**Kick-off memo: gravity-feed HVLP paint spray gun**

Vehicle refinishers and joinery shops want a hand gun that puts more paint on the panel and less in the air. We will make 20,000 a year.

**Use**
- One gloved hand holds the gun and works it all day. Allow for a million trigger pulls.
- It sprays solvent-borne and waterborne coats through a 1.4 mm fluid tip, the size on the paint makers' data sheets. It is flushed with thinner after each job.
- Air must flow before paint starts and after it stops.
- The painter adjusts paint, total air and pattern, from a round spot to a flat fan laid upright or level. Air and pattern each cover their range within four turns.
- One fill is 600 ml.
- It hangs on an 8 mm rod between coats.

**Limits**
- Mass with empty cup: 850 g.
- Height with cup: 400 mm.
- From front tip to the end of the rearmost control: 170 mm, so that it clears the painter's forearm.
- Full pull at the finger: 30 N.

**Air**
- Hose connection G1/4 male, fed at 2 bar.
- Pressure at the air outlets: 0.7 bar at most, the HVLP limit, at every pattern setting.
- Consumption: 350 L/min at most, for small compressors.
- The shut gun must hold 12 bar if a regulator fails.

**Abuse and care**
- A 150 N squeeze on the trigger and a 100 N sideways push at the cup's rim must do no damage.
- Cups join by an M16 x 1.5 thread, male on the gun, to suit those already in the shops.
- Seals and wearing parts must be renewable at the bench.

**Making**
We are an ordinary maker of air tools and fittings, with turning, milling, presswork, welding and assembly in house. Regular suppliers offer sand, die and investment casting, extrusion, forging, sintering, rubber and plastics moulding, wire forming, heat treatment, plating and painting.

The designer's answer:

**What the brief comes down to**

The gun has to sequence two fluids from one finger, keep them apart in a small head, and drop 2 bar to 0.7. Four loads size it: 12 bar inside, 150 N on the trigger, 100 N at the cup's rim and a million pulls.

**1. Put the paint over the hand**

A full cup holds about 0.7 kg of paint, centred some 100 mm up the cup's axis. Upright, it would hang well ahead of the grip. I lean the cup back 30 degrees, which moves the paint 50 mm towards the hand and takes 7 N x 50 mm = 0.35 N·m off the wrist. The cup's floor slopes at 45 degrees, so its low side still falls 15 degrees to the outlet.

**2. Stack the air valve under the needle**

A valve in line with the needle would give a simple straight pull. But it needs 48 mm of depth, and would stretch the gun from 148 to about 196 mm, over the 170 allowed. So the valve lies 30 mm below the needle, and one trigger works both.

The trigger's pivot is 18.8 mm above the needle, 48.8 above the valve stem and about 80 above the finger. The needle pin has a 0.6 mm gap to cross before it meets the needle's collar. The stem's push pad leans, which cuts its effective lever to about 47 mm at the start of the pull. By then the stem has moved 0.6 x 47/18.5 = 1.5 mm, so air comes first. On release the paint shuts first.

**3. Springs that close firmly but pull lightly**

At full pull the needle spring gives 38 N and the valve spring 15 N. At the finger that is (38 x 18.8 + 15 x 48.8)/80 = 18 N before friction. The needle spring, of 1 mm stainless wire, works at about 630 MPa.

The push pad in the trigger leans 12 degrees, against the drag of its own sliding, so that the stem does not cock.

**4. Stop a hard squeeze in solid metal**

A 150 N squeeze becomes 150 x 80/18.8 = 640 N at the needle. The collar carries it straight into the end of the paint knob, so the needle's press fit does not see it. The knob also sets the needle's stroke, from 0 to 3.1 mm, and a lock ring holds it.

- The needle passes through a 4.8 mm hole in the 6.9 mm needle pin. Bending there is 320 N x 7.1 mm / 3.7 mm³ = 610 MPa, so the pin is 420 stainless hardened to 45 HRC.
- The trigger is 1.5 mm S355 sheet. Its sides are narrowest just above the finger face, 8.6 mm each, and see 150 x 42/37 = 170 MPa there.
- With the knob far out, the pad meets the valve housing instead: 246 N x 18.8/4 over 4.7 mm³ gives about 250 MPa in S355.

**5. A body that is dense where it is drilled**

Die casting would give the shape cheaply, but the drillings cut through its sound skin into any porosity, with air behind it. A billet of 117 x 170 x 36 mm weighs 1.9 kg before cutting. I choose a 6061-T6 forging, machined and anodised. It asks for one parting plane, draft, round edges and straight passages.

The body is 18 mm thick. At the mouths of the air and fan valves the bosses keep about 1.4 mm of wall: 1.2 MPa x 6/1.4 = 5 MPa at 12 bar. The hook leaves 11 mm for the rod to enter.

**6. Keep two air streams and the paint apart**

One drilling brings atomising air to the head. The other starts behind the fan valve's seat and feeds the horns that flatten the spray. Three joints part the streams:

- a foam gasket, squeezed from 1.5 to 1 mm, seals both drillings and follows the creep of the acetal diffuser;
- the diffuser spreads each stream round its own groove;
- a taper between nozzle and air cap separates them at the front.

The nozzle's tail cone seats metal to metal in the body and keeps paint out of the air and the thread. A 4 mm dowel reaches through gasket and diffuser into the baffle, so it takes the cap ring's torque.

**7. Meter the air at the head**

The cap's outlets total 18.6 mm²: 7.3 round the tip, 3.1 in the face and 8.2 in the horns. Near sonic speed, air passes about 11.8 L/min per mm² and bar absolute, so 18.6 x 1.7 x 11.8 x 0.8 = 300 L/min. Six 1.6 mm baffle holes take part of the drop from 2 bar.

**8. Paint parts that stand thinner and come apart**

Nozzle, needle and fluid inlet are stainless, the packing PTFE, the cup and lid nylon. The needle shuts on a 90 degree seat, and its point reaches through the orifice, flush with the tip. The packing screw stands in a window through the body, where it can be nipped up with the needle in place.

The cup holds 746 ml to the brim, so with the cup upright 600 ml stands 22 mm below it. A 100 N push at the rim puts 16.9 N·m on the fluid inlet. At its 12.6 mm relief, less the hexagon hole, that is about 110 MPa.

Full, the gun cannot hang by its body: 0.7 kg of paint some 80 mm above the rod outweighs 0.77 kg of gun about 25 mm below it, and would roll it over. So the lid has a hook of its own, on the side towards the hand. The centre of the load then hangs about 150 mm below the rod and the cup stands nearly upright. With the hook turned forward the cup leans about 16 degrees, which lifts the paint 46 x tan 16° = 13 mm of the 22 it has. The hook's nylon post, about 12 x 3 mm, sees 14 N x 6.8 mm / 18 mm³, or some 5 MPa.

The throttle rod screws into its knob. Pressed in, it would trap the O-ring, because its moulded cone is wider than the bush's bore. This thread, those of the inlets and valve bushes, and the fan knob's screw are set in anaerobic sealant of medium strength, which hand tools can break. At 5 MPa it holds the fluid inlet with π x 14 x 8 x 7 x 5 = 12 N·m. A clean cup, whose gasket presses with 1.1 kN at most, needs about 3 to unscrew.

**Making, at 20,000 a year**

- Forged and machined: body and air cap.
- Turned from bar: nozzle, baffle, cap ring, collar, paint and throttle knobs, lock ring, bushes, fan spindle, valve housing, gland and packing screws, inlets, cup adaptor, packing, inlet seal. Threads need reliefs, and seal bores are reamed.
- Turned from 3 mm wire: needle, valve stem, throttle rod. Grooves key the moulded tips. The throttle rod's other end is threaded M3.
- Pressed: trigger, in one thickness with generous bends; its pad is welded in before chroming.
- Moulded: cup, lid, vent, diffuser, filter, cup gasket, poppet and throttle cone, with draft and even walls. Two slides in the lid's tool form its hook.
- Die-cast: the zinc fan knob. Headed: the two pins. Die-cut: the head gasket. Coiled: the springs.
- Bought: O-rings, E-clips, 5 mm ball, dowel, M4 screw, 200 µm filter mesh.

**Assembly**

1. Press ball and dowel into the body. Fit air inlet, seal and fluid inlet.
2. Build throttle and fan valve on the bench, screwing the throttle rod into its knob last, and screw them in with sealant. Add the fan knob.
3. Drop in the valve spring, then screw in the housing with its seals, stem and poppet.
4. Put packing and packing screw in through the window.
5. Stack gasket, diffuser and baffle on the dowel. Screw in the nozzle, then fit cap and ring.
6. Hang the trigger on its pivot pin, put in the needle pin and clip both.
7. Slide in needle and collar, then spring, knob and lock ring. Nip up the packing.
8. Leak-test. Add filter, cup, lid and vent, then spray-test.

**Check against the brief**

| Target | Verdict |
|---|---|
| 600 ml | met with the cup upright, 746 ml to the brim; in a level gun the open cup spills from about 570 ml, so it must be tipped forward to fill |
| 1.4 mm tip; G1/4; M16 x 1.5 | met |
| Air first and last | met; stem leads by 1.5 mm, about 2 with the pins' play |
| Four turns | met; fan 3, throttle 2.25 |
| Fan upright or level | met; the cap turns with its ring slackened |
| 8 mm rod | 11 mm entry at both hooks; met empty, by the body's hook. Full, the gun must hang by the lid's hook, and the lid's thread is to be tested for the 14 N; with a shop's own cup, whose lid lacks that hook, it must be hung empty, a miss that stays open until those cups get a clip-on hook or the buyer rules on it |
| 850 g | met, 770 g |
| 400 mm high | met, 345 mm; 354 with the lid's hook turned forward |
| 170 mm long | met, 148 mm |
| One gloved hand, all day | not shown; grip, trigger and knobs must be tried in gloves, with 1.5 kg in the hand when full |
| Solvent-borne and waterborne coats | to be tested for corrosion, as paint also wets the body's anodised bore and the brass adaptor |
| 30 N pull | to be tested; estimate 23 N oiled, up to 29 N washed dry |
| 0.7 bar at the outlets | missed with the fan shut: estimate 0.95 bar at 2 bar supply. About 0.68 with it open. The feed stays at 2 bar, so both rings of baffle holes must shrink, to sizes found with a test cap at every fan setting; the spray may coarsen with the fan open |
| 350 L/min | to be tested; estimate 300 |
| 12 bar | to be tested; wall stress is low |
| 150 N squeeze | met in bending: 610 MPa in a pin that yields near 1,200, and 250 in S355. Missed where the needle pin presses on the brass collar: 640 N on 2.3 mm of line contact is some 1,400 MPa, which dents brass, so the collar must be hardened stainless |
| 100 N at the rim | not yet shown: the inlet's 110 MPa is about half the yield of 303, but the nylon neck's hold on the brass adaptor, which takes nearly the same moment, must be worked out |
| A million pulls | to be tested, but with a hardened pad and valve stem: at 15 N the stem's round end meets the pad at some 2,500 MPa, which will wear the present soft ones |
| Thinner | to be tested for swelling of the polyethylene cup gasket and vent; the FKM air seals must not be soaked |
| Renewable wearing parts | to be tested: throttle, fan valve and fluid inlet all unscrew to free their seals, but the sealant must break under hand tools and still hold the fluid inlet when a cup stuck with dried paint is unscrewed, and the throttle rod when a hard-shut throttle is opened |

Two more points are open. The vent has no drip stop and needs one, unless the buyer agrees to do without. With 600 ml in a level gun the paint touches the lid's wedge seal on the low side, which must be proved tight.

The smaller baffle holes and the hardened collar, pad and valve stem are not yet in the model below. I won't release it before they are, since the brief sets the 0.7 bar, the 150 N and the million pulls.

design.py (build123d, millimetres) builds the pieces and their assembly, and ends with product, the parts list, where each made piece names the folder of its shop programs. Its other words: bodies: what moves as one, the first standing still; joins: how the copies of a body hold; joints: a tree, each at 0 in the pose drawn; after: joints that move first; holds_by: the pair that keeps a setting, or hand, or load; stops: copies that meet at the end of a range; followers: pushed along until they touch; springs: their two ends; order: each copy with the way it comes from, and how far; show: about six seconds of the product at work; stands: false if it is held, hung or bolted down; yearly: how many are made in a year; spec: the ratings, loads, sizes and flows of such a product. Part 1 of 2:

FILE: design.py
"""Gravity-feed HVLP paint spray gun: 1.4 mm nozzle, 600 ml cup."""
from functools import cache
from math import atan2, cos, degrees, hypot, radians, sin, tan

from build123d import *


# The gun's own frame: x runs back along the needle from the body's front face, z is up.
LIFT = 149.9  # needle axis over the lowest point


def seat(x, z, lean):
    """A face on the centre plane whose axis leans back from upright by lean."""
    return Plane((x, 0, z), x_dir=(0, 1, 0), z_dir=(sin(radians(lean)), 0, cos(radians(lean))))


# Seats of the body. Each fitting stands on one, with its z pointing out of the body.
HEAD = seat(0, 0, -90)
REAR = seat(80.5, 0, 90)
VALVE = seat(50.5, -30, -90)
FOOT = seat(86, -131, 180)
INLET = seat(108.4, -134, 165)
CUP = seat(20, 21.3, 30)
FAN = Plane.XZ.shift_origin((64.5, 0, -14.5)).offset(18)
PIVOT = Plane.XZ.shift_origin((45.2, 0, 18.8))
LIFTER = Plane.XZ.shift_origin((39, 0, 0.3))  # the trigger's lower pin
GLAND = seat(31, 0, 90)  # the window's front wall, which takes the packing screw

# Threads (major diameter, pitch)
G14 = (13.16, 1.337)  # G1/4 hose connection, ISO 228
G14_FORM = (55, 11.35)  # its Whitworth flank angle, and its root before plating
M35, M16, M14 = (35, 1), (16, 1.5), (14, 1)  # cap ring, cup joint, fluid inlet
M12, M10, M9, M8, M7, M7_FINE, M4, M3 = (12, 1), (10, 1), (9, 0.75), (8, 0.75), (7, 1), (7, 0.75), (4, 0.7), (3, 0.5)
RELIEF = 1.5  # width of a thread relief
POINT = 0.3  # height of a 118 degree drill point over its diameter

# Body. Outline rows: x, z and corner radius at the parting; then the shift of that corner, and its radius, on the flat side.
HALF = 9  # half thickness
STOCK = 1  # forged on the faces that are machined
FRAME = [
    (2, -15.5, 2, 1, 3, 1), (7, -18, 8, 0.5, 3, 6), (50.8, -18, 1.2, 2.5, 3, 3.5), (50.8, -36.6, 1.5, 2.5, 3.5, 1),
    (68.4, -36.9, 3, 3.2, 3.5, 6), (79.6, -81.4, 4, 3.7, -1.7, 6),
    (52, -88.6, 1.6, 5, 0.3, 0.6), (51.7, -92.2, 1.6, 5, 1.7, 0.6), (67.6, -89.3, 1, 8, 3.6, 4),  # finger rest
    (79.2, -131.8, 1.5, 8.5, 3.5, 1.5), (113.8, -131.8, 1.5, -6, 3.5, 1.5),
    (114.6, -118, 40, -7.5, 0, 33), (108.8, -91.5, 110, -7.5, -1, 100), (91.9, -50, 13, -4.8, 0.3, 16), (97.8, -41, 11, -2.6, 2.8, 13),
    (110.6, -36.3, 1.7, -4.5, 0.6, 0.6), (110.3, -32.5, 1.7, -4.5, -1.2, 0.6), (103.7, -32.4, 1, -2.5, -1.3, 2),  # beavertail
    (102.9, -21.7, 2.5, -2.3, -2.2, 1), (82.4, -21.9, 2, -2.3, -2.2, 4), (80.2, 7.8, 2.5, -2.3, -2.2, 1), (64.8, 8, 1.5, -1.2, -2.2, 3),
    (57.5, 23.5, 16, -1.5, -2.2, 14), (44, 26.5, 9, 0.3, -2.7, 7), (30, 17.2, 2, 0.6, -2.7, 4), (11, 17.2, 20, 0.5, -3, 17), (2, 14, 2, 1, -3, 1)]
HOOK_HALF = 4.5
HOOK = [
    (37, 19, 1, 4, 0.5, 0.5), (62, 13, 1, -2, 1.5, 0.5), (61.2, 26.3, 6, -1.5, 1.5, 7.5), (74, 26.7, 5, 1.4, 1.5, 6.4), (75, 19.3, 2.3, 1.3, 1.4, 1),
    (80.4, 19.3, 2.3, -1.5, 1.4, 1), (79, 33.4, 10, -1.3, -1.5, 8.5), (57, 32.9, 45, 0.3, -1.5, 43), (38, 22.5, 1, 3.5, -0.3, 0.5)]
WINDOW = [(31, -6, 2, -1.7, -1.5, 3.5), (50, -6, 2, 2, -1.5, 3.5), (50, 6.5, 2, 2, 1.7, 3.5), (31, 6.5, 2, -1.7, 1.7, 3.5)]
BARREL_D, BARREL_L, SCOOP_END = 36, 6, 15
CUP_BOSS, INLET_BOSS, VALVE_BOSS, REAR_BOSS, FAN_BOSS_D = (19.8, 20), (16.4, 7), (15, 18), (13, 3), 15  # diameter, length
GROOVE_W, GROOVE_DEEP, GROOVE_INSET, DRAFT = 1, 0.8, 1.2, 4
BACK_GRIP, FRONT_GRIP = (-58.5, -3.6, 19, 5.7, 15), (-95.5, -3.4, 10, 9.2, 8)  # first height, pitch, count, length, slant

# Bores of the body: (diameter, depth) from each seat
NOZZLE_BORE, NOZZLE_SEAT_D, PAINT_BORE, NEEDLE_HOLE = (11, 9.5), 9.8, (7, 17), (3.3, 21.5)
KNOB_BORE, COLLAR_BORE, PACKING_BORE = (8.3, 16), (7.5, 32), (6.3, 59)
VALVE_MOUTH, HOUSING_BORE, NOSE_BORE, POPPET_BORE, SPRING_POCKET = (12.2, 1.5), (11, 16.5), (10, 22.5), (9.8, 39.5), (8, 48)
MOUTH_LEAD = 12.8  # countersink that leads an O-ring into the valve's mouth; another leads into the nose's bore
FAN_BORE, FAN_SEAT, FAN_SEAT_D = (11, 17), (4.5, 23), 5.7
ROD_BORE, THROTTLE_SEAT = (9, 86), (6, 98)
INLET_BORE, GRIP, GRIP_BORE = (11, 18), seat(103.3, -122, 150), (7, 33)
CUP_BORE, PAINT_WAY, PAINT_HOLE = (13, 13), seat(15.5, 8.9, 20), (4.5, 7.5)  # the paint hole comes down behind the nozzle's seat
PIN_D = 7
FACED = [(HEAD, 50), (REAR, 16), (VALVE, 16), (FAN, 20), (FOOT, 16), (INLET, 20), (CUP, 20)]  # seat, cutter
TAPPED = {"nozzle": (HEAD, M12, 8), "packing": (GLAND, M7_FINE, 6), "knob": (REAR, M9, 14), "valve": (VALVE, M12, 8),
          "fan": (FAN, M12, 11.5), "throttle": (FOOT, M10, 13.5), "air": (INLET, M12, 16), "paint": (CUP, M14, 11.5)}
AIRWAY_Y, AIRWAY_Z = 3.7, -12.5  # left: atomising air, drilled from both ends; right: horn air
LEFT_AIRWAY, RIGHT_AIRWAY = HEAD * Pos(-AIRWAY_Y, -AIRWAY_Z), HEAD * Pos(AIRWAY_Y, -AIRWAY_Z)
PLUG = seat(82, AIRWAY_Z, 90) * Pos(-AIRWAY_Y, 0)
AIRWAY, AIRWAY_LEAD, HORN_AIRWAY, BACK_AIRWAY, BALL_SEAT, BALL_D = (5, 38), (5.5, 20), (5, 65), (4.8, 46), (4.97, 6), 5
RISER = Plane(VALVE.origin + (0, 0, -2), z_dir=(-0.8, 0.15, -0.6))  # from the valve's mouth up to the fan chamber
RISER_HOLE = (6, 26)
INDEX_PIN, INDEX_AT = (4, 14), Vector(13.8, 0).rotate(Axis.Z, 135)  # ISO 2338 dowel: locates gasket and diffuser, and holds the baffle against the cap ring's torque
INDEX_DRILL, INDEX_SEAT, INDEX_HOLE = (3.8, 7), (3.98, 6), 4.2  # its reamed seat in the body, and its hole in what it passes

# Head, along z from the body's front face
DIFFUSER_AT, DIFFUSER_T, DIFFUSER_FLOOR, HEAD_BORE = 1, 4, 1.2, 12.1
HEAD_GASKET_T = 1.5  # closed-cell polyethylene of 300 kg/m3, squeezed by a third when the nozzle's cone is home
INNER_R, OUTER_R = 9, 14  # circles of the atomising and the horn air
BAFFLE_T, BAFFLE_GROOVE = 7.5, (3, 2)
BAFFLE_INNER, BAFFLE_OUTER = (1.6, 6, 0, 360), (3, 6, 175, 300)  # holes: diameter, count, first angle, span; the inner ones meter the atomising air
BAFFLE_AT = DIFFUSER_AT + DIFFUSER_T
NOZZLE_AT = BAFFLE_AT + BAFFLE_T
NOZZLE_L, NOZZLE_SHANK, NOZZLE_THREAD, NOZZLE_AF, NOZZLE_HEX = 22, 10, 9.5, 13, (5, 10.5)
ORIFICE, NOZZLE_BORES = 1.4, [(6, 12), (4.5, 18)]  # diameter, z of the shoulder; the last ends in the needle's 90 degree seat
NOZZLE_HOLES = (1.8, 12, 8.2)  # diameter, count, circle
TAIL_D = 7.4  # end of the 90 degree cone that seats in the body, and parts paint from air
CAP_AT, CAP_SEAT_D, CAP_TAPER = 15.5, 21, 0.8
CAP_D, CAP_FLANGE, CAP_FACE, CAP_L, CAP_HOLE = 32, (33.6, 4), 19, 27.5, 4
CAP_POCKET = (9, 15.5)
CAP_SIZED = 12  # this far, forged skin that stands over CAP_D is turned off, so that the ring's lip passes
HORN_R, HORN_BORE = 12.9, (3, 24)
HORN_JETS = [(1.8, 23.7, 25), (1.4, 20.6, 30)]  # diameter, height in the horn's bore, angle
FACE_JETS = (1, 4, 3.3)  # diameter, count, circle
RING_AT, RING_L, RING_D, RING_THREAD, RING_KNURL = 5.3, 16.4, 38.4, 9, (40, 1.7, 11.7)
RING_ROWS = [RING_KNURL[1] + k * (RING_KNURL[2] - RING_KNURL[1]) / 5 for k in range(1, 5)]

# Needle group
WIRE = 3  # needle, valve stem and throttle rod
WIRE_SOCKET, SOCKET_DRILL, WIRE_LEAD = (2.97, 6), (2.85, 6.5), 1  # a wire's tapered end is pressed through the reamed part, down to the flat floor
WIRE_KEY = (2.2, 2, 1.3)  # groove that keys a moulded tip: root, distance from the end, width
PINTLE = (0.7, 1.3)  # tip and root of the point that meters the paint, ahead of the needle's cone
SWING, FREE_SWING = 10, 2.2  # the trigger's pull, and its free play forward
LEAD_GAP, STROKE = 0.6, 2.7  # air-only gap, needle's stroke
COLLAR_D, COLLAR_SPIGOT = 7.45, (3.8, 4)  # the spigot centres the spring
PACKING_HEAD, PACKING_TAKE_UP = (9, 2.5), 1
PACKING_L, PACKING_NOSE, PACKING_NOTCHES = 3.5, 1, (1.5, 6.2, 6)  # notches for a blade put through the window: width, root, count
KNOB_D, KNOB_L, KNOB_AT = 15, 9, 15.3
KNOB_SHANK, KNOB_HOLE = 25, (6.2, 30)
KNOB_KNURL, LOCK_D, LOCK_L, LOCK_NECK = (1.8, 7.2), 15.5, 9, 3.8

# Air valve
HOUSING_FLANGE, HOUSING_AF, HOUSING_TOP = (14.5, 1), 12, 5
HOUSING_L, HOUSING_THREAD, HOUSING_WAIST, PORT = 21, 7.5, (8.5, -16), (4, -11.7)
NOSE_D, NOSE_SEAL, NOSE_O_RING, FLANGE_O_RING = 9.8, (8.4, -19.7), (8, 1), (10.5, 1)  # the nose's ring passes clear through the body's thread
GLAND_L, GLAND_THREAD, GLAND_HOLE, GLAND_SLOT = 6.5, 5.3, 3.1, 1  # the screw stops on a step
STEM_SEAL, VALVE_SEAT = (5.5, 8.7), (6.8, 7.4, -9.5)  # the O-ring's bore and depth; the air's bore, its mouth and its end
POPPET_D, POPPET_NOSE, POPPET_BODY, POPPET_SPIGOT, POPPET_L, POPPET_HOLE = 7.6, 5, 3.5, 5.8, 7.5, 6

# Fan valve and throttle
FAN_GUIDE, THROTTLE_GUIDE, SPINDLE_PLAY, SPINDLE_TRAVEL = 6, 5, 0.05, 2.25
FAN_THREAD, THROTTLE_THREAD, KNOB_SCREW_HOLE = 10, 12, (6.6, 7.8)
FAN_TAPPED, THROTTLE_TAPPED = -4.8, -8.8  # where the bushes' threads end
FAN_O_RING, THROTTLE_O_RING, SEAL_GROOVE = (4.5, 1), (3.5, 1), 1.4  # each passes clear through its bush's thread
SEAL_LEAD = (0.7, 20)  # the cone that leads each ring into its bush's bore: its mouth over that bore, and its angle
FAN_SEAL_Z, THROTTLE_SEAL_Z, FAN_TOP, FAN_FLATS = -7.7, -12.1, 12, (6, 2.5)
FAN_BUSH, THROTTLE_BUSH = (14, 3, 7, -11), (12, 4, 4, -15.5)  # across flats, hexagon, top, end
FAN_KNOB_AT, FAN_KNOB, FAN_KNOB_FACE, FLUTES = -3, (23, 18.6, 18), 2.5, 20
THROTTLE_KNOB, THROTTLE_NECK = (12.4, 7, 13), 3.5
THROTTLE_END = -25
ROD_DRILL, ROD_TAPPED = (2.5, 6.5), 5  # the throttle rod screws in until its point meets the flat floor
CONE_D, CONE_L, CONE_HOLE = 6.8, 7, 5
INLET_AF, INLET_HEX, INLET_L = 14, 4.5, 15
INLET_TAIL, INLET_HOLE, HOSE_SEAT = 14.5, 7, 9.3

# Trigger. Rows: x, z, corner radius
SHEET, FORK, BEND_R = 1.5, HALF + 0.4, 3.5
WEB = [(22, 35, 0), (22, -10, 8), (25.9, -16.5, 3), (20.3, -34, 7), (23.2, -40, 7), (22.6, -78.8, 15), (3, -84.1, 0)]
WIDTHS = [(FORK + SHEET, 40, 0), (FORK + SHEET, -41, 20), (8.3, -53, 20), (7.5, -95, 0)]  # half width, z
TOE = [(9.7, 8, 6), (17, 8, 0), (19, 15, 0), (60, 15, 0)]  # half of the plan: x, y
WEB_TOP, EYE_R = -18.8, 6.2
FLANK = [(28.9, -10.2, 4), (30.7, -14.6, 3), (30.6, WEB_TOP, 1.5), (15, WEB_TOP, 0), (15, -70, 0), (5, -80, 0), (5, -84.7, 0), (21, -82.5, 12),
         (31.6, -70.5, 20), (35.2, -45, 60), (35.2, -31, 30)]
PAD_LEAN, PAD_HIGH, PAD_T = 12, 7, 2  # the pad that pushes the stem leans against the drag of its own sliding
PAD = seat(34.5, VALVE.origin.Z, 90 - PAD_LEAN)
PIN_HEAD = (9.6, 1.3)
PIN_PLAY, PIN_END, PIN_GROOVE, LIFTER_HOLE = 0.1, 2.5, (6, 0.75), 4.8  # grooved for a DIN 6799 clip

# Cup, along z from the underside of the fluid inlet's collar
DRAW, GASKET_DRAW = 0.2, 0.4  # each thread has this far to go, which squeezes its seal by a fifth
STACK = CUP.offset(DRAW)
SEAL_T, SEAL_BORE, FLUID_THREAD = 1, 9.5, 10
FLUID_INLET_D, FLUID_COLLAR = 19, 6.8
FLUID_TOP, FLUID_KEY, FILTER_SEAT, FILTER_RECESS = 17, 8, (10, 6), (12, 1)
FILTER_CONE, FILTER_WINDOWS = ((7.8, FILTER_SEAT[1]), (5, 22.5)), (8, 9)  # inside: diameters and heights; count and sill
MESH, MESH_ENDS = 0.2, (8, 23.2)  # its thickness and the heights of its ends
ADAPTOR_AF, ADAPTOR_HEX = 20, 5.3
ADAPTOR_D, ADAPTOR_L, ADAPTOR_HOLE = 19, 16, 10.5
ADAPTOR_GROOVE, GASKET_D, GASKET_T = (17.4, 13, 1.3), 15.8, 1.8
WALL = 2
NECK, CONE_TOP, BAND, RIM = (25, 26, 16), (90.5, 48.5), (93.5, 139), (96.6, 156.5)  # diameters and heights from the neck's end
CUP_COLLAR_D, FLANGE_T = 101, 2
LID_D, LID_SKIRT, LID_DOME, LID_RIBS = 103.4, 16, 6, 12
LID_PITCH, LID_THREAD, LID_GAP, LID_LIP = 4, 0.9, 1.5, (4, 15)  # the lip's depth and angle: it wedges in the cup's mouth
LID_HOOK_HALF = 6
LID_HOOK = [  # the full gun hangs from it; rows as for the body, with x out from the lid's axis
    (13.5, 5.9, 0.3, 0.5, 0, 0.3), (17, 5.9, 0.3, -0.5, 0, 0.3), (17, 22, 4.5, -0.5, 0.5, 4.5), (27, 22, 4.5, 0.5, 0.5, 4.5),
    (27, 16, 1, 0.5, 0.5, 1), (30.5, 16, 1, -0.5, 0.5, 1), (30.5, 25.5, 7.5, -0.5, -0.5, 7), (13.5, 25.5, 7.5, 0.5, -0.5, 7)]
VENT_HEAD, VENT_HIGH = 14, 4.5
VENT_D, VENT_BOSS, VENT_HOLE, VENT_BARB, VENT_L, VENT_LEGS, VENT_SLOT = 8, 6, 1.2, (8.7, 6.4), 8.6, 6, 5.4

# Springs: wire, outside diameter, active coils, free length
NEEDLE_SPRING, VALVE_SPRING = (1, 6, 24, 43), (0.8, 7.6, 12, 32)

# Places that follow from the sizes
UP = (Align.CENTER, Align.CENTER, Align.MIN)
DOWN = (Align.CENTER, Align.CENTER, Align.MAX)
NOZZLE_TAIL = NOZZLE_AT + NOZZLE_BORE[1] + (NOZZLE_SEAT_D - TAIL_D) / 2
SEAT_APEX = NOZZLE_BORES[1][1] + NOZZLE_BORES[1][0] / 2
NEEDLE_X = -NOZZLE_AT - NOZZLE_L  # the shut needle's point is flush with the nozzle's tip
KNOB_END = REAR.origin.X + KNOB_AT - KNOB_SHANK
KNOB_FLOOR = KNOB_END + KNOB_HOLE[1]
COLLAR_X = LIFTER.origin.X + (PIN_D - PIN_PLAY) / 2 + LEAD_GAP
COLLAR_L = KNOB_END - STROKE - COLLAR_X
NEEDLE_L = COLLAR_X + SOCKET_DRILL[1] - NEEDLE_X
PACKING_X = REAR.origin.X - PACKING_BORE[1] + PACKING_L
PACKING_SHANK = GLAND.origin.X + PACKING_TAKE_UP - PACKING_X
STEM_X = PAD.origin.X + WIRE / 2 / cos(radians(PAD_LEAN)) - WIRE / 2
VALVE_STROKE = 8.3  # of the stem, at the trigger's full pull
POPPET_X = VALVE.origin.X + HOUSING_L - (VALVE_SEAT[1] - POPPET_NOSE) / 2
STEM_L = POPPET_X + POPPET_HOLE - STEM_X
POPPET_FLOOR = VALVE.origin.X + SPRING_POCKET[1] + POINT * (SPRING_POCKET[0] - VALVE_SPRING[1])
CONE_Z = -ROD_BORE[1] - POINT * (ROD_BORE[0] - THROTTLE_SEAT[0]) + SPINDLE_TRAVEL + CONE_L - (THROTTLE_SEAT[0] - 2.4) / 2
ROD_L = THROTTLE_END + ROD_DRILL[1] - CONE_Z + CONE_HOLE
FAN_START, THROTTLE_START = (z + 1.5 * size[1] + SPINDLE_TRAVEL for z, size in ((FAN_TAPPED, M8), (THROTTLE_TAPPED, M7)))
FAN_SHUT, THROTTLE_SHUT = (-360 * SPINDLE_TRAVEL / size[1] for size in (M8, M7))
ADAPTOR_Z = FLUID_COLLAR + GASKET_DRAW
ADAPTOR_FLOOR = FLUID_TOP - ADAPTOR_Z + GASKET_T
PIN_GRIP = 2 * (FORK + SHEET) + 0.3
NECK_Z = ADAPTOR_Z + ADAPTOR_HEX
LID_Z = NECK_Z + RIM[1] + LID_GAP
MOUTH = RIM[0] - 2 * WALL - 0.6
NEEDLE_FITTED = KNOB_FLOOR - COLLAR_X - COLLAR_L
VALVE_FITTED = POPPET_FLOOR - POPPET_X - POPPET_BODY


# Features that many pieces share
def turned(*corners):
    """A solid of revolution about z through corners (diameter, z), or (diameter, z, radius) where they are round."""
    with BuildPart() as part:
        with BuildSketch(Plane.XZ) as section:
            Polygon(*[(d / 2, z) for d, z, *_ in corners], align=None)
            for d, z, r in (corner for corner in corners if len(corner) == 3):
                fillet(section.vertices().sort_by_distance((d / 2, z))[0], r)
        revolve(axis=Axis.Z)
    return part.part


def drilled(d, depth, point=POINT):
    """A drilled hole down from z = 0."""
    return turned((0, 2), (d, 2), (d, -depth), (0, -depth - point * d))


def countersunk(d):
    """A 90 degree countersink down from z = 0."""
    return turned((0, 0), (d, 0), (0, -d / 2))


def wire_socket(z):
    """The blind hole, up from height z, that a wire is pressed into."""
    return [Plane.XY.offset(z).reverse() * drilled(*hole, 0) for hole in (SOCKET_DRILL, WIRE_SOCKET)]


def wire_end(length):
    """Corners of a wire's end that is pressed into its socket."""
    return [(WIRE, length - WIRE_LEAD), (WIRE - 0.6, length), (0, length)]


def stud(thread, length):
    """Corners of a threaded end from its tip at z = -length up to a shoulder at z = 0: chamfer, thread, relief."""
    d, pitch = thread
    root = round(d - 1.4 * pitch, 1)
    return [(root, -length), (d, -length + (d - root) / 2), (d, -RELIEF), (root, -RELIEF), (root, 0)]

def groove(d, root, z, width):
    """Corners of a groove from z upward in a shaft of diameter d."""
    return [(d, z), (root, z), (root, z + width), (d, z + width)]


def hexagon(across, z0, z1):
    """A hexagon with chamfered corners."""
    corners = across / cos(radians(30))
    bevel = (corners - across) / 2 * tan(radians(30))
    with BuildPart() as part:
        with BuildSketch(Plane.XY.offset(z0)):
            RegularPolygon(across / 2, 6, major_radius=False)
        extrude(amount=z1 - z0)
        add(turned((0, z0), (corners + 0.2, z0), (corners + 0.2, z1 - bevel - 0.06), (across - 0.1, z1), (0, z1)), mode=Mode.INTERSECT)
    return part.part


def knurl(d, z0, z1, count, deep=0.3):
    """The grooves of a straight knurl."""
    with BuildPart() as part:
        with BuildSketch(Plane.XY.offset(z0)):
            with PolarLocations(d / 2, count):
                Polygon((-deep, 0), (0.05, -deep - 0.05), (0.05, deep + 0.05), align=None)
        extrude(amount=z1 - z0)
    return part.part


def ring(outer, inner, length):
    with BuildPart() as part:
        with BuildSketch():
            Circle(outer / 2)
            Circle(inner / 2, mode=Mode.SUBTRACT)
        extrude(amount=length)
    return part.part


def outline(rows):
    """A face on the XY plane through corners (x, y, radius)."""
    with BuildSketch() as sketch:
        with BuildLine():
            FilletPolyline([row[:2] for row in rows], radius=[row[2] for row in rows], close=True)
        make_face()
    return sketch.face()


def pillow(rows, half):
    """A forged or moulded slab, parted at y = 0: its outline leans in with draft and rounds over to the flat sides."""
    levels = []
    for angle in (0, 15, 30, 45, 60, 72, 82):
        rise = sin(radians(angle)) / sin(radians(82))
        turn = (1 - cos(radians(angle))) / (1 - cos(radians(82)))
        corners = []
        for x, z, r, dx, dz, side_r in rows:
            draft = 0.08 * half / hypot(dx, dz)
            f = draft * rise + (1 - draft) * turn ** 1.5
            corners.append((x + f * dx, z + f * dz, r + f * (side_r - r)))
        levels.append(Plane.XZ.offset(half * rise) * outline(corners))
    with BuildPart() as part:
        loft(levels)
        mirror(about=Plane.XZ)
    return part.part

def grip_grooves(frame):
    """Shallow grooves that wrap round both shoulders of the grip's left side."""
    edge = outline([row[:3] for row in FRAME])
    with BuildPart() as part:
        with BuildSketch(Plane.XZ):
            for (first, pitch, count, length, slant), way in ((BACK_GRIP, 1), (FRONT_GRIP, -1)):
                for z in (first + k * pitch for k in range(count)):
                    x = way * max(way * v.X for v in edge.intersect(Edge.make_line((60, z), (130, z))).vertices())
                    with Locations(Vector(x, z) - Vector(way * (GROOVE_INSET + length / 2), 0).rotate(Axis.Z, slant)):
                        SlotOverall(length, GROOVE_W, rotation=slant)
        extrude(amount=HALF + 1, taper=-DRAFT)
        add(Pos(Y=GROOVE_DEEP) * frame, mode=Mode.SUBTRACT)
    return part.part


@cache
def body_forging():
    frame = pillow(FRAME, HALF)
    with BuildPart() as barrel:
        with Locations(HEAD):
            add(turned((0, STOCK + 1.2), (BARREL_D - 2, STOCK + 1.2), (BARREL_D, 0), (BARREL_D, -BARREL_L), (BARREL_D - 4, -SCOOP_END - 4), (0, -SCOOP_END - 5)))
        with BuildSketch():  # the barrel's sides sweep in to the frame
            with BuildLine():
                arc = RadiusArc((BARREL_L - 0.3, BARREL_D / 2 + 0.5), (SCOOP_END, HALF - 0.3), -14)
                Polyline(arc @ 1, (SCOOP_END + 6, HALF - 3), (SCOOP_END + 6, BARREL_D), arc @ 0)
            make_face()
            Polygon((-STOCK - 1.1, 0), (-STOCK, 20), (-5, 20), (-5, 0), align=None)  # draft on its face
            mirror(about=Plane.XZ)
        extrude(amount=BARREL_D, both=True, mode=Mode.SUBTRACT)
    grooves = grip_grooves(frame)
    with BuildPart() as part:
        add([frame, pillow(HOOK, HOOK_HALF), barrel.part])
        for plane, (d, length) in ((CUP, CUP_BOSS), (INLET, INLET_BOSS), (VALVE, VALVE_BOSS), (REAR, REAR_BOSS)):
            with Locations(plane):
                add(turned((0, STOCK + 0.6), (d - 1, STOCK), (d, 0.2), (d, -length), (d - 3, -length - 7), (0, -length - 8)))
        with Locations(FAN):
            foot = FAN.origin.Y + HALF - 0.1
            add(turned((0, STOCK), (FAN_BOSS_D - 0.2, STOCK), (FAN_BOSS_D + 0.9, foot, 2), (FAN_BOSS_D + 6, foot), (0, foot - 1)))
        with BuildSketch(FAN.offset(HALF + FAN.origin.Y - 0.2)):  # wedge that shows which way the fan widens
            with BuildLine():
                ThreePointArc((-4.6, 14.8), (3.5, 12.9), (9.3, 7.5))
                ThreePointArc((9.3, 7.5), (2.8, 10.6), (-4.6, 10.2))
                Line((-4.6, 10.2), (-4.6, 14.8))
            make_face()
        extrude(amount=0.8)
        add(pillow(WINDOW, HALF + 0.2), mode=Mode.SUBTRACT)
        add([grooves, grooves.mirror(Plane.XZ)], mode=Mode.SUBTRACT)
    return part.part


def make_body():
    flat = [(HEAD, NOZZLE_BORE), (REAR, KNOB_BORE), (REAR, COLLAR_BORE), (VALVE, VALVE_MOUTH), (VALVE, HOUSING_BORE), (VALVE, NOSE_BORE),
            (FAN, FAN_BORE), (CUP, CUP_BORE), (PLUG, BALL_SEAT), (HEAD * Pos(INDEX_AT), INDEX_SEAT)]
    pointed = [(HEAD, PAINT_BORE), (HEAD, NEEDLE_HOLE), (REAR, PACKING_BORE), (VALVE, POPPET_BORE), (VALVE, SPRING_POCKET), (FAN, FAN_SEAT),
               (FOOT, ROD_BORE), (FOOT, THROTTLE_SEAT), (INLET, INLET_BORE), (GRIP, GRIP_BORE), (RISER, RISER_HOLE),
               (PAINT_WAY, PAINT_HOLE), (HEAD * Pos(INDEX_AT), INDEX_DRILL),
               (LEFT_AIRWAY, AIRWAY), (PLUG, BACK_AIRWAY), (RIGHT_AIRWAY, AIRWAY_LEAD), (RIGHT_AIRWAY, HORN_AIRWAY)]
    with BuildPart() as part:
        add(body_forging())
        for plane, d in FACED:
            with Locations(plane):
                Cylinder(d / 2, 3, align=UP, mode=Mode.SUBTRACT)
        for plane, (d, depth) in flat + [(plane, (thread[0], depth)) for plane, thread, depth in TAPPED.values()]:
            add(plane * drilled(d, depth, 0), mode=Mode.SUBTRACT)
        for plane, (d, depth) in pointed:
            add(plane * drilled(d, depth), mode=Mode.SUBTRACT)
        for plane, depth, d in ((HEAD, NOZZLE_BORE[1], NOZZLE_SEAT_D), (FAN, FAN_BORE[1], FAN_SEAT_D),
                                (VALVE, 0, MOUTH_LEAD), (VALVE, HOUSING_BORE[1], HOUSING_BORE[0])):
            add(plane.offset(-depth) * countersunk(d), mode=Mode.SUBTRACT)
        with Locations(PIVOT):
            Cylinder(PIN_D / 2, 4 * HALF, mode=Mode.SUBTRACT)
    return part.part


@cache
def trigger_form(inset):
    """The solid that the trigger's outside lies on, or the one that far inside it."""
    side = outline(WEB + [(WEB[-1][0], -100, 0), (70, -100, 0), (70, WEB[0][1], 0)])
    front = outline(WIDTHS + [(-w, z, r) for w, z, r in WIDTHS[::-1]])
    if inset:
        side, front = (offset(face, -inset, kind=Kind.INTERSECTION) for face in (side, front))
    with BuildPart() as part:
        extrude(Plane.XZ * side, amount=15, both=True)
        extrude(Plane.YZ * front, amount=80, both=True, mode=Mode.INTERSECT)
        corners = [e for e in part.edges() if abs(e.center().Y) > 5 and 6 < e.center().X < 36 and e.center().Z > -86 and e.center().Z < 25]
        corners = [e for e in corners if any(abs(f.normal_at().Y) < 0.01 for f in part.faces() if e in f.edges())]
        fillet(corners, BEND_R + SHEET - inset)
    return part.part


def trigger_outline():
    """The trigger seen from the side."""
    eye = Vector(PIVOT.origin.X, PIVOT.origin.Z)
    up = (eye - Vector(LIFTER.origin.X, LIFTER.origin.Z)).normalized() * EYE_R
    return Plane.XZ * outline([(*tuple(eye + up + up.rotate(Axis.Z, turn))[:2], EYE_R - 0.1) for turn in (-90, 90)] + FLANK)


def make_trigger():
    with BuildPart() as part:
        add(trigger_form(0))
        add(trigger_form(SHEET), mode=Mode.SUBTRACT)
        extrude(trigger_outline(), amount=2 * FORK, both=True, mode=Mode.INTERSECT)
        extrude(outline(TOE + [(x, -y, r) for x, y, r in TOE[::-1]]), amount=100, both=True, mode=Mode.INTERSECT)
        with Locations(PIVOT, LIFTER):
            Cylinder((PIN_D + PIN_PLAY) / 2, 4 * FORK, mode=Mode.SUBTRACT)
    return part.part


def make_trigger_pad():
    """Welded between the trigger's flanks."""
    with BuildPart() as part:
        with BuildSketch():
            Rectangle(2 * FORK, PAD_HIGH)
        extrude(amount=-PAD_T)
    return part.part


def pin_outline():
    d, (head, high), end = PIN_D - PIN_PLAY, PIN_HEAD, -PIN_GRIP - PIN_END
    return [(0, end), (d - 0.8, end), (d, end + 0.4), (d, 0), (head, 0), (head, high - 0.4), (head - 0.8, high), (0, high)]


def make_pivot_pin():
    root, wide = PIN_GROOVE
    with BuildPart() as part:
        add(turned(*pin_outline()))
        add(Pos(Z=-PIN_GRIP - wide) * ring(PIN_D, root, wide), mode=Mode.SUBTRACT)
    return part.part


def make_needle_pin():
    with BuildPart() as part:
        add(make_pivot_pin())
        with Locations(Plane.YZ.shift_origin((0, 0, -FORK - SHEET))):
            Cylinder(LIFTER_HOLE / 2, 2 * PIN_D, mode=Mode.SUBTRACT)
    return part.part


def gasket_holes():
    return [(HEAD_BORE + 0.1, Vector()), (INDEX_HOLE, INDEX_AT), *[(AIRWAY[0], Vector(y, -AIRWAY_Z)) for y in (-AIRWAY_Y, AIRWAY_Y)]]


def make_head_gasket():
    with BuildPart() as part:
        with BuildSketch():
            Circle(BARREL_D / 2 - 0.2)
            for d, place in gasket_holes():
                with Locations(place):
                    Circle(d / 2, mode=Mode.SUBTRACT)
        extrude(amount=HEAD_GASKET_T)
    return part.part


def make_diffuser():
    bottom = degrees(atan2(-AIRWAY_Z, AIRWAY_Y))
    link = Vector(-AIRWAY_Y, -AIRWAY_Z)
    with BuildPart() as part:
        add(turned((HEAD_BORE + 0.1, 0), (BARREL_D, 0), (BARREL_D - 0.2, DIFFUSER_T), (HEAD_BORE + 0.2, DIFFUSER_T)))
        with BuildSketch(Plane.XY.offset(DIFFUSER_FLOOR)):  # one groove for each stream
            Circle(INNER_R + 1.5)
            Circle(INNER_R - 1.5, mode=Mode.SUBTRACT)
            SlotArc(Edge.make_circle(OUTER_R, start_angle=157, end_angle=bottom + 5), 3.4)
        extrude(amount=DIFFUSER_T, mode=Mode.SUBTRACT)
        with BuildSketch():  # ports from the body's two airways
            SlotArc(Edge.make_line(link, link.normalized() * (INNER_R + 1)), 4.4)
            SlotArc(Edge.make_circle(OUTER_R, start_angle=bottom - 9, end_angle=bottom + 5), 3.4)
        extrude(amount=DIFFUSER_T, mode=Mode.SUBTRACT)
        with Locations(INDEX_AT):
            Cylinder(INDEX_HOLE / 2, DIFFUSER_T, align=UP, mode=Mode.SUBTRACT)
    return part.part


def baffle_holes():
    return [(d, place.position) for r, (d, count, first, span) in ((INNER_R, BAFFLE_INNER), (OUTER_R, BAFFLE_OUTER))
            for place in PolarLocations(r, count, first, span).local_locations]


def make_baffle():
    d, (wide, deep) = M35[0], BAFFLE_GROOVE
    with BuildPart() as part:
        add(turned((HEAD_BORE, 0), (d - 1.4, 0), (d, 0.7), (d, BAFFLE_T - 0.7), (d - 1.4, BAFFLE_T), (HEAD_BORE, BAFFLE_T)))
        add(Pos(Z=BAFFLE_T - deep) * ring(2 * INNER_R + wide, 2 * INNER_R - wide, deep), mode=Mode.SUBTRACT)
        for hole, place in baffle_holes() + [(INDEX_HOLE, INDEX_AT)]:
            with Locations(place):
                Cylinder(hole / 2, BAFFLE_T, align=UP, mode=Mode.SUBTRACT)
    return part.part


def make_nozzle():
    seat_z, (hex0, hex1), (hole, count, circle) = CAP_AT - NOZZLE_AT, NOZZLE_HEX, NOZZLE_HOLES
    threaded = [(d, z - NOZZLE_SHANK) for d, z in stud(M12, NOZZLE_THREAD)]
    root = threaded[0][0]
    with BuildPart() as part:
        add(turned((0, -NOZZLE_TAIL), (TAIL_D, -NOZZLE_TAIL), (root, (root - TAIL_D) / 2 - NOZZLE_TAIL), *threaded, (M12[0], -NOZZLE_SHANK), (M12[0], 0),
                   (24, 0), (24, 2), (CAP_SEAT_D + CAP_TAPER * (seat_z - 2), 2), (CAP_SEAT_D - CAP_TAPER * (hex0 - seat_z), hex0),
                   (9.8, hex0), (9.8, hex1), (6, 18), (2.6, 19.7), (2.6, NOZZLE_L), (0, NOZZLE_L)))
        add(hexagon(NOZZLE_AF, hex0, hex1))
        for (d, z), point in zip(NOZZLE_BORES, (POINT, 0.5)):
            add(Plane.XY.offset(-NOZZLE_TAIL).reverse() * drilled(d, NOZZLE_TAIL + z, point), mode=Mode.SUBTRACT)
        Cylinder(ORIFICE / 2, NOZZLE_L, align=UP, mode=Mode.SUBTRACT)
        with PolarLocations(circle, count, 180 / count):
            Cylinder(hole / 2, hex0, align=UP, mode=Mode.SUBTRACT)
    return part.part


def cap_forging(stock=0):
    """Horns and face as forged; stock is left on the rear and on the flange."""
    flange, high = CAP_FLANGE
    with BuildPart() as part:
        add(turned((0, -stock), (flange + stock, -stock), (flange + 3 * stock, high), (CAP_D + 2 * stock, high + stock), (CAP_D, high + 2), (CAP_D - 1.3, CAP_L), (0, CAP_L))
            if stock else turned((0, 0), (flange - 0.6, 0), (flange, 0.3), (flange, high), (CAP_D, high), (CAP_D, high + 2), (CAP_D - 1.3, CAP_L), (0, CAP_L)))
        with BuildSketch(Plane.XZ):  # cheeks
            add(outline([(17, 6.3, 0), (17, 30, 0), (2.2, 30, 0), (3.8, 26, 2), (4.5, CAP_FACE - 0.3, 1.5), (10.8, 15, 6)]))
            mirror(about=Plane.YZ)
        extrude(amount=CAP_D, both=True, mode=Mode.SUBTRACT)
        with BuildSketch(Plane.YZ):  # gap between the horns
            half = [(11.3, 28, 0), (9.3, 22, 3), (7.3, CAP_FACE, 2)]
            add(outline(half + [(-y, z, r) for y, z, r in half[::-1]]))
        extrude(amount=CAP_D, both=True, mode=Mode.SUBTRACT)
    return part.part


def horn_jets():
    """Each jet: a plane at its mouth in the horn, looking out, its diameter and depth."""
    for side in (1, -1):
        for d, z, angle in HORN_JETS:
            way = Vector(0, -side * cos(radians(angle)), sin(radians(angle)))
            yield Plane(Vector(0, side * HORN_R, z - 1.5) + way * 5, z_dir=way), d, 5


def make_air_cap():
    (pocket, deep), (jet, count, circle) = CAP_POCKET, FACE_JETS
    with BuildPart() as part:
        add(cap_forging())
        add(turned((0, 0), (CAP_SEAT_D, 0), (CAP_SEAT_D - CAP_TAPER * 2.5, 2.5), (17, 8.5), (pocket, deep), (0, deep + POINT * pocket)), mode=Mode.SUBTRACT)
        Cylinder(CAP_HOLE / 2, CAP_L, align=UP, mode=Mode.SUBTRACT)
        for side in (1, -1):
            add(Pos(0, side * HORN_R) * Plane.XY.reverse().location * drilled(*HORN_BORE), mode=Mode.SUBTRACT)
        for plane, d, depth in horn_jets():
            add(plane * drilled(d, depth), mode=Mode.SUBTRACT)
        with Locations((0, 0, deep)), PolarLocations(circle, count):
            Cylinder(jet / 2, 5, align=UP, mode=Mode.SUBTRACT)
    return part.part


def make_cap_ring():
    lip, (crest, z0, z1) = CAP_AT + CAP_FLANGE[1] - RING_AT, RING_KNURL
    with BuildPart() as part:
        add(turned((M35[0], 0), (RING_D - 0.8, 0), (RING_D, 0.4), (RING_D, z0), (crest, z0),
                   *[corner for z in RING_ROWS for corner in groove(crest, crest - 0.8, z - 0.25, 0.5)],
                   (crest, z1), (RING_D, z1), (RING_D, RING_L - 1), (RING_D - 2, RING_L),
                   (CAP_D + 0.2, RING_L), (CAP_D + 0.2, lip), (M35[0] - M35[1], lip), (M35[0] - M35[1], RING_THREAD), (M35[0], RING_THREAD)))
        add(knurl(crest, z0, z1, 84), mode=Mode.SUBTRACT)
    return part.part


def needle_point():
    """Corners of the pintle that fills the orifice, and of the cone that lies in the seat."""
    return [(PINTLE[0], 0), *[(d, NOZZLE_L - SEAT_APEX + d / 2) for d in (PINTLE[1], WIRE)]]


def make_needle(stock=0):
    """stock: left on the point's diameter for grinding."""
    return turned((0, 0), *[(min(d + stock, WIRE), z) for d, z in needle_point()], *wire_end(NEEDLE_L))


def make_needle_collar():
    """The trigger's pin pushes its front and the fluid knob stops its back, so a hard pull does not load the press fit."""
    spigot, long = COLLAR_SPIGOT
    with BuildPart() as part:
        add(turned((0, 0), (COLLAR_D - 0.4, 0), (COLLAR_D, 0.2), (COLLAR_D, COLLAR_L - 0.1), (COLLAR_D - 0.2, COLLAR_L),
                   (spigot, COLLAR_L), (spigot, COLLAR_L + long - 0.5), (spigot - 1, COLLAR_L + long), (0, COLLAR_L + long)))
        add(wire_socket(0), mode=Mode.SUBTRACT)
    return part.part


def make_packing():
    # drawn before the packing screw squeezes it onto needle and bore
    d, nose = PACKING_BORE[0], NEEDLE_HOLE[0] + 0.2
    high = PACKING_L + POINT * (d - nose)
    return turned((WIRE, 0), (d, 0), (d, PACKING_L), (nose, high), (WIRE, high))


def make_packing_screw():
    (head, high), (wide, root, count), corners = PACKING_HEAD, PACKING_NOTCHES, stud(M7_FINE, PACKING_SHANK - PACKING_NOSE)
    with BuildPart() as part:
        add(turned((GLAND_HOLE, -PACKING_SHANK), (corners[0][0], -PACKING_SHANK), *corners, (head, 0), (head, high), (GLAND_HOLE, high)))
        with BuildSketch():
            with PolarLocations(head / 2, count):
                SlotOverall(head - root, wide)
        extrude(amount=high, mode=Mode.SUBTRACT)
    return part.part

def make_fluid_knob():
    z0, z1 = KNOB_KNURL
    with BuildPart() as part:
        add(turned((0, -KNOB_SHANK), *stud(M9, KNOB_SHANK)[:2], (M9[0], 0), (KNOB_D - 1.8, 0), (KNOB_D - 1, 0.4), (KNOB_D - 1, z0), (KNOB_D, z0),
                   (KNOB_D, z1), (KNOB_D - 1, z1), (KNOB_D - 1, KNOB_L - 0.6), (KNOB_D - 2.2, KNOB_L), (0, KNOB_L)))
        add(knurl(KNOB_D, z0, z1, 40), mode=Mode.SUBTRACT)
        with Locations((0, 0, -KNOB_SHANK)):
            Cylinder(KNOB_HOLE[0] / 2, KNOB_HOLE[1], align=UP, mode=Mode.SUBTRACT)
    return part.part


def make_lock_ring():
    with BuildPart() as part:
        add(turned((M9[0], 0), (12.4, 0), (13, 0.3), (13, LOCK_NECK), (LOCK_D - 1, LOCK_NECK), (LOCK_D, LOCK_NECK + 0.5), (LOCK_D, LOCK_L - 0.5), (LOCK_D - 1, LOCK_L), (M9[0], LOCK_L)))
        add(knurl(LOCK_D, LOCK_NECK, LOCK_L, 40), mode=Mode.SUBTRACT)
    return part.part

def make_valve_housing():
    (bore, mouth, bore_end), (port, port_z), end = VALVE_SEAT, PORT, -HOUSING_L
    (flange, thick), (waist, waist_z) = HOUSING_FLANGE, HOUSING_WAIST
    with BuildPart() as part:
        add(hexagon(HOUSING_AF, thick, HOUSING_TOP))
        add(turned((0, end), (NOSE_D - 0.6, end), (NOSE_D, end + 0.3), *groove(NOSE_D, *NOSE_SEAL, SEAL_GROOVE), (NOSE_D, waist_z), (waist, waist_z),
                   (waist, -HOUSING_THREAD), *stud(M12, HOUSING_THREAD), (flange, 0), (flange, thick), (0, thick)))
        for d, depth in ((M7_FINE[0], GLAND_THREAD), (tap_drill(M7_FINE, 0)[0], GLAND_L), STEM_SEAL, (WIRE + 0.03, HOUSING_L)):
            with Locations((0, 0, HOUSING_TOP)):
                Cylinder(d / 2, depth, align=DOWN, mode=Mode.SUBTRACT)
        add(turned((0, end), (mouth, end), (bore, end + (mouth - bore) / 2), (bore, bore_end), (0, bore_end + POINT * bore)), mode=Mode.SUBTRACT)
        with Locations(housing_ports()):
            Cylinder(port / 2, 2 * waist, mode=Mode.SUBTRACT)
    return part.part


def housing_ports():
    return [Pos(Z=PORT[1]) * Rot(Z=angle) * Rot(X=90) for angle in (45, 135)]


def make_gland_screw():
    d, nose, start = M7_FINE[0], 6, 0.3 - GLAND_THREAD
    with BuildPart() as part:
        add(turned((GLAND_HOLE, -GLAND_L), (nose, -GLAND_L), (nose, start), (d, start + 0.5), (d, -0.5), (nose, 0), (GLAND_HOLE, 0)))
        Box(d + 1, GLAND_SLOT, GLAND_SLOT, align=DOWN, mode=Mode.SUBTRACT)
    return part.part


def make_valve_stem():
    root, back, wide = WIRE_KEY
    with BuildPart() as part:
        add(turned((0, 0), (WIRE, 0), *groove(WIRE, root, STEM_L - back - wide, wide), (WIRE, STEM_L - 0.3), (WIRE - 0.6, STEM_L), (0, STEM_L)))
        fillet(part.edges().sort_by(Axis.Z)[0], WIRE / 2 - 0.001)
    return part.part


def poppet_insert():
    return Pos(Z=POPPET_HOLE - STEM_L) * make_valve_stem()


def make_poppet():
    with BuildPart() as part:
        add(turned((0, 0), (POPPET_NOSE, 0), (POPPET_D, (POPPET_D - POPPET_NOSE) / 2), (POPPET_D + 0.1, POPPET_BODY),
                   (POPPET_SPIGOT, POPPET_BODY), (POPPET_SPIGOT - 0.4, POPPET_L), (0, POPPET_L)))
        add(poppet_insert(), mode=Mode.SUBTRACT)
    return part.part


def tap_drill(size, tapped):
    """Diameter and end of the hole for a thread that ends at z = tapped."""
    return round(size[0] - size[1], 1), tapped - 1.5 * size[1]


def seal_lead(size, tapped, guide):
    """Corners of the cone from the point of the tap's drill down into the reamed bore."""
    (core, step), (wider, angle) = tap_drill(size, tapped), SEAL_LEAD
    mouth = step - POINT * (core - guide - wider)
    return [(guide + wider, mouth), (guide, mouth - wider / 2 / tan(radians(angle)))]


def bush(sizes, outer, length, inner, tapped, guide):
    """A valve bush: hexagon, thread for the body, and a bore that is tapped at its outer end and reamed for the seal at its inner."""
    (across, high, top, end), (core, step), corners = sizes, tap_drill(inner, tapped), stud(outer, length)
    with BuildPart() as part:
        add(hexagon(across, 0, high))
        add(turned((0, end), (corners[0][0], end), *corners, (0, 0)))
        if top > high:
            add(turned((0, high), (11, high), (11, top - 0.4), (10.2, top), (0, top)))
        add(turned((0, end), (guide, end), *seal_lead(inner, tapped, guide)[::-1], (core, step), (core, tapped), (inner[0], tapped), (inner[0], top), (0, top)), mode=Mode.SUBTRACT)
    return part.part


def make_fan_bush():
    return bush(FAN_BUSH, M12, FAN_THREAD, M8, FAN_TAPPED, FAN_GUIDE)


def make_throttle_bush():
    return bush(THROTTLE_BUSH, M10, THROTTLE_THREAD, M7, THROTTLE_TAPPED, THROTTLE_GUIDE)


def make_fan_spindle():
    d, (across, high) = FAN_GUIDE - SPINDLE_PLAY, FAN_FLATS
    tip = -FAN_BORE[1] + SPINDLE_TRAVEL - (FAN_SEAT_D - 2.5) / 2
    with BuildPart() as part:
        add(turned((0, tip), (2.5, tip), (d, tip + (d - 2.5) / 2), *groove(d, 4, FAN_BUSH[3] - 0.75, 0.75), *groove(d, FAN_O_RING[0], FAN_SEAL_Z - SEAL_GROOVE / 2, SEAL_GROOVE),
                   (d, FAN_START), (M8[0] - 1, FAN_START), (M8[0], FAN_START + 0.5), (M8[0], FAN_TOP - 0.3), (M8[0] - 0.6, FAN_TOP), (0, FAN_TOP)))
        with BuildSketch(Plane.XY.offset(FAN_TOP)):
            Circle(M8[0])
            Rectangle(across, 20, mode=Mode.SUBTRACT)
        extrude(amount=-high - 0.2, mode=Mode.SUBTRACT)
        add(Pos(Z=FAN_TOP) * drilled(3.3, KNOB_SCREW_HOLE[1]), mode=Mode.SUBTRACT)
        add(Pos(Z=FAN_TOP) * drilled(M4[0], KNOB_SCREW_HOLE[0], 0), mode=Mode.SUBTRACT)
    return part.part


def make_fan_knob():
    (base, top, high), (across, deep) = FAN_KNOB, FAN_FLATS
    floor = FAN_TOP - FAN_KNOB_AT - deep
    with BuildPart() as part:
        add(turned((base - 3.6, 0), (base, 0), (top, high), (7.7, high), (7.7, high - 0.35), (4.3, high - 2.05), (4.3, floor),
                   (11.4, floor), (11.8, high - FAN_KNOB_FACE, 0.7), (15.6, high - FAN_KNOB_FACE, 0.7)))
        lean = degrees(atan2((base - top) / 2, high))
        with PolarLocations(base / 2 + 0.15, FLUTES), Locations(Location((0, 0, 2), (0, -lean, 0))):
            Cylinder(1, high, align=UP, mode=Mode.SUBTRACT)
        with BuildSketch(Plane.XY.offset(floor)):
            Circle(M8[0] / 2 + 0.1)
            Rectangle(across + 0.1, 20, mode=Mode.INTERSECT)
        extrude(amount=deep, mode=Mode.SUBTRACT)
        for r, count in ((4.9, 16), (6.3, 20), (7.7, 24)):
            with Locations((0, 0, high)), PolarLocations(r, count):
                Cone(0.15, 0.45, 0.3, align=DOWN, mode=Mode.SUBTRACT)
    return part.part


def make_throttle_knob():
    d, (head, z0, z1), end, start = THROTTLE_GUIDE - SPINDLE_PLAY, THROTTLE_KNOB, THROTTLE_END, THROTTLE_START
    with BuildPart() as part:
        add(turned((0, end), (d - 0.6, end), (d, end + 0.3), *groove(d, 3.2, THROTTLE_BUSH[3] - 0.65, 0.65),
                   *groove(d, THROTTLE_O_RING[0], THROTTLE_SEAL_Z - SEAL_GROOVE / 2, SEAL_GROOVE), (d, start), (M7[0] - 1.4, start), (M7[0], start + 0.7),
                   (M7[0], THROTTLE_NECK), (5, THROTTLE_NECK), (5, z0), (head - 1, z0), (head, z0 + 0.5), (head, z1 - 1), (head - 2, z1), (0, z1)))
        add(knurl(head, z0, z1, 30), mode=Mode.SUBTRACT)
        add([Plane.XY.offset(end).reverse() * drilled(*hole, 0) for hole in (ROD_DRILL, (M3[0], ROD_TAPPED))], mode=Mode.SUBTRACT)
    return part.part


def make_throttle_rod():
    point, thread_end = ROD_DRILL[0] - 0.2, ROD_L - ROD_DRILL[1] + ROD_TAPPED
    return turned((0, 0), (WIRE - 0.6, 0), (WIRE, 0.3), *groove(WIRE, *WIRE_KEY),
                  (WIRE, thread_end - (WIRE - point) / 2), (point, thread_end), (point, ROD_L), (0, ROD_L))


def cone_insert():
    return Pos(Z=CONE_HOLE) * Rot(X=180) * make_throttle_rod()


def make_throttle_cone():
    with BuildPart() as part:
        add(turned((0, 0), (CONE_D + 0.1, 0), (CONE_D, CONE_L - (CONE_D - 2.4) / 2), (2.4, CONE_L), (0, CONE_L)))
        add(cone_insert(), mode=Mode.SUBTRACT)
    return part.part


def make_air_inlet():
    d, root = G14[0], 11.2
    with BuildPart() as part:
        add(hexagon(INLET_AF, 0, INLET_HEX))
        add(turned((0, -INLET_TAIL), *stud(M12, INLET_TAIL), (root, 0), (root, INLET_HEX + 2), (d, INLET_HEX + 2), (d, INLET_L - 1), (root, INLET_L), (0, INLET_L)))
        add(turned((0, -INLET_TAIL), (INLET_HOLE, -INLET_TAIL), (INLET_HOLE, INLET_L - 2), (HOSE_SEAT, INLET_L), (0, INLET_L)), mode=Mode.SUBTRACT)  # 60 degree hose seat
    return part.part


def make_fluid_inlet():
    end, (d, deep), (recess, low) = SEAL_T - CUP_BORE[1] - DRAW, FILTER_SEAT, FILTER_RECESS
    with BuildPart() as part:
        add(turned((0, end), (12.6, end), *stud(M14, FLUID_THREAD), (FLUID_INLET_D, 0), (FLUID_INLET_D, FLUID_COLLAR - 0.3), (FLUID_INLET_D - 0.6, FLUID_COLLAR),
                   (13.9, FLUID_COLLAR), (13.9, FLUID_COLLAR + 2), (M16[0], FLUID_COLLAR + 2), (M16[0], FLUID_TOP - 1), (14, FLUID_TOP),
                   (recess, FLUID_TOP), (recess, FLUID_TOP - low), (d, FLUID_TOP - low), (d, FLUID_TOP - deep), (0, FLUID_TOP - deep)))
        with BuildSketch(Plane.XY.offset(end)):
            RegularPolygon(FLUID_KEY / 2, 6, major_radius=False)
        extrude(amount=FLUID_TOP - end, mode=Mode.SUBTRACT)
    return part.part


def make_inlet_seal():
    return ring(CUP_BORE[0] - 0.2, SEAL_BORE, SEAL_T)


def make_cup_adaptor():
    # the shank is knurled, so that the cup cannot turn on it; drawn plain
    d, floor = ADAPTOR_D, ADAPTOR_FLOOR
    with BuildPart() as part:
        add(Pos(Z=ADAPTOR_HEX) * Rot(X=180) * hexagon(ADAPTOR_AF, 0, ADAPTOR_HEX))
        add(turned((0, ADAPTOR_HEX), (d, ADAPTOR_HEX), *groove(d, *ADAPTOR_GROOVE), (d, ADAPTOR_L), (0, ADAPTOR_L)))
        add(turned((0, 0), (M16[0], 0), (M16[0], floor - 2.5), (M16[0] + 0.2, floor - 2.5), (M16[0] + 0.2, floor), (ADAPTOR_HOLE, floor),
                   (ADAPTOR_HOLE, ADAPTOR_L), (0, ADAPTOR_L)), mode=Mode.SUBTRACT)
    return part.part


def make_cup_gasket():
    return ring(GASKET_D, ADAPTOR_HOLE, GASKET_T)


def filter_room():
    low, high = FILTER_CONE
    return turned((0, 0), (8, 0), low, high, (0, high[1]))


def mesh_cone(wall, low, high):
    """The filter's cone between two heights, grown by wall."""
    (d0, z0), (d1, z1) = FILTER_CONE
    return turned((0, low), *[(d0 + 2 * wall + (d1 - d0) * (z - z0) / (z1 - z0), z) for z in (low, high)], (0, high))


def mesh_sleeve():
    return mesh_cone(MESH, *MESH_ENDS) - mesh_cone(0, *MESH_ENDS)
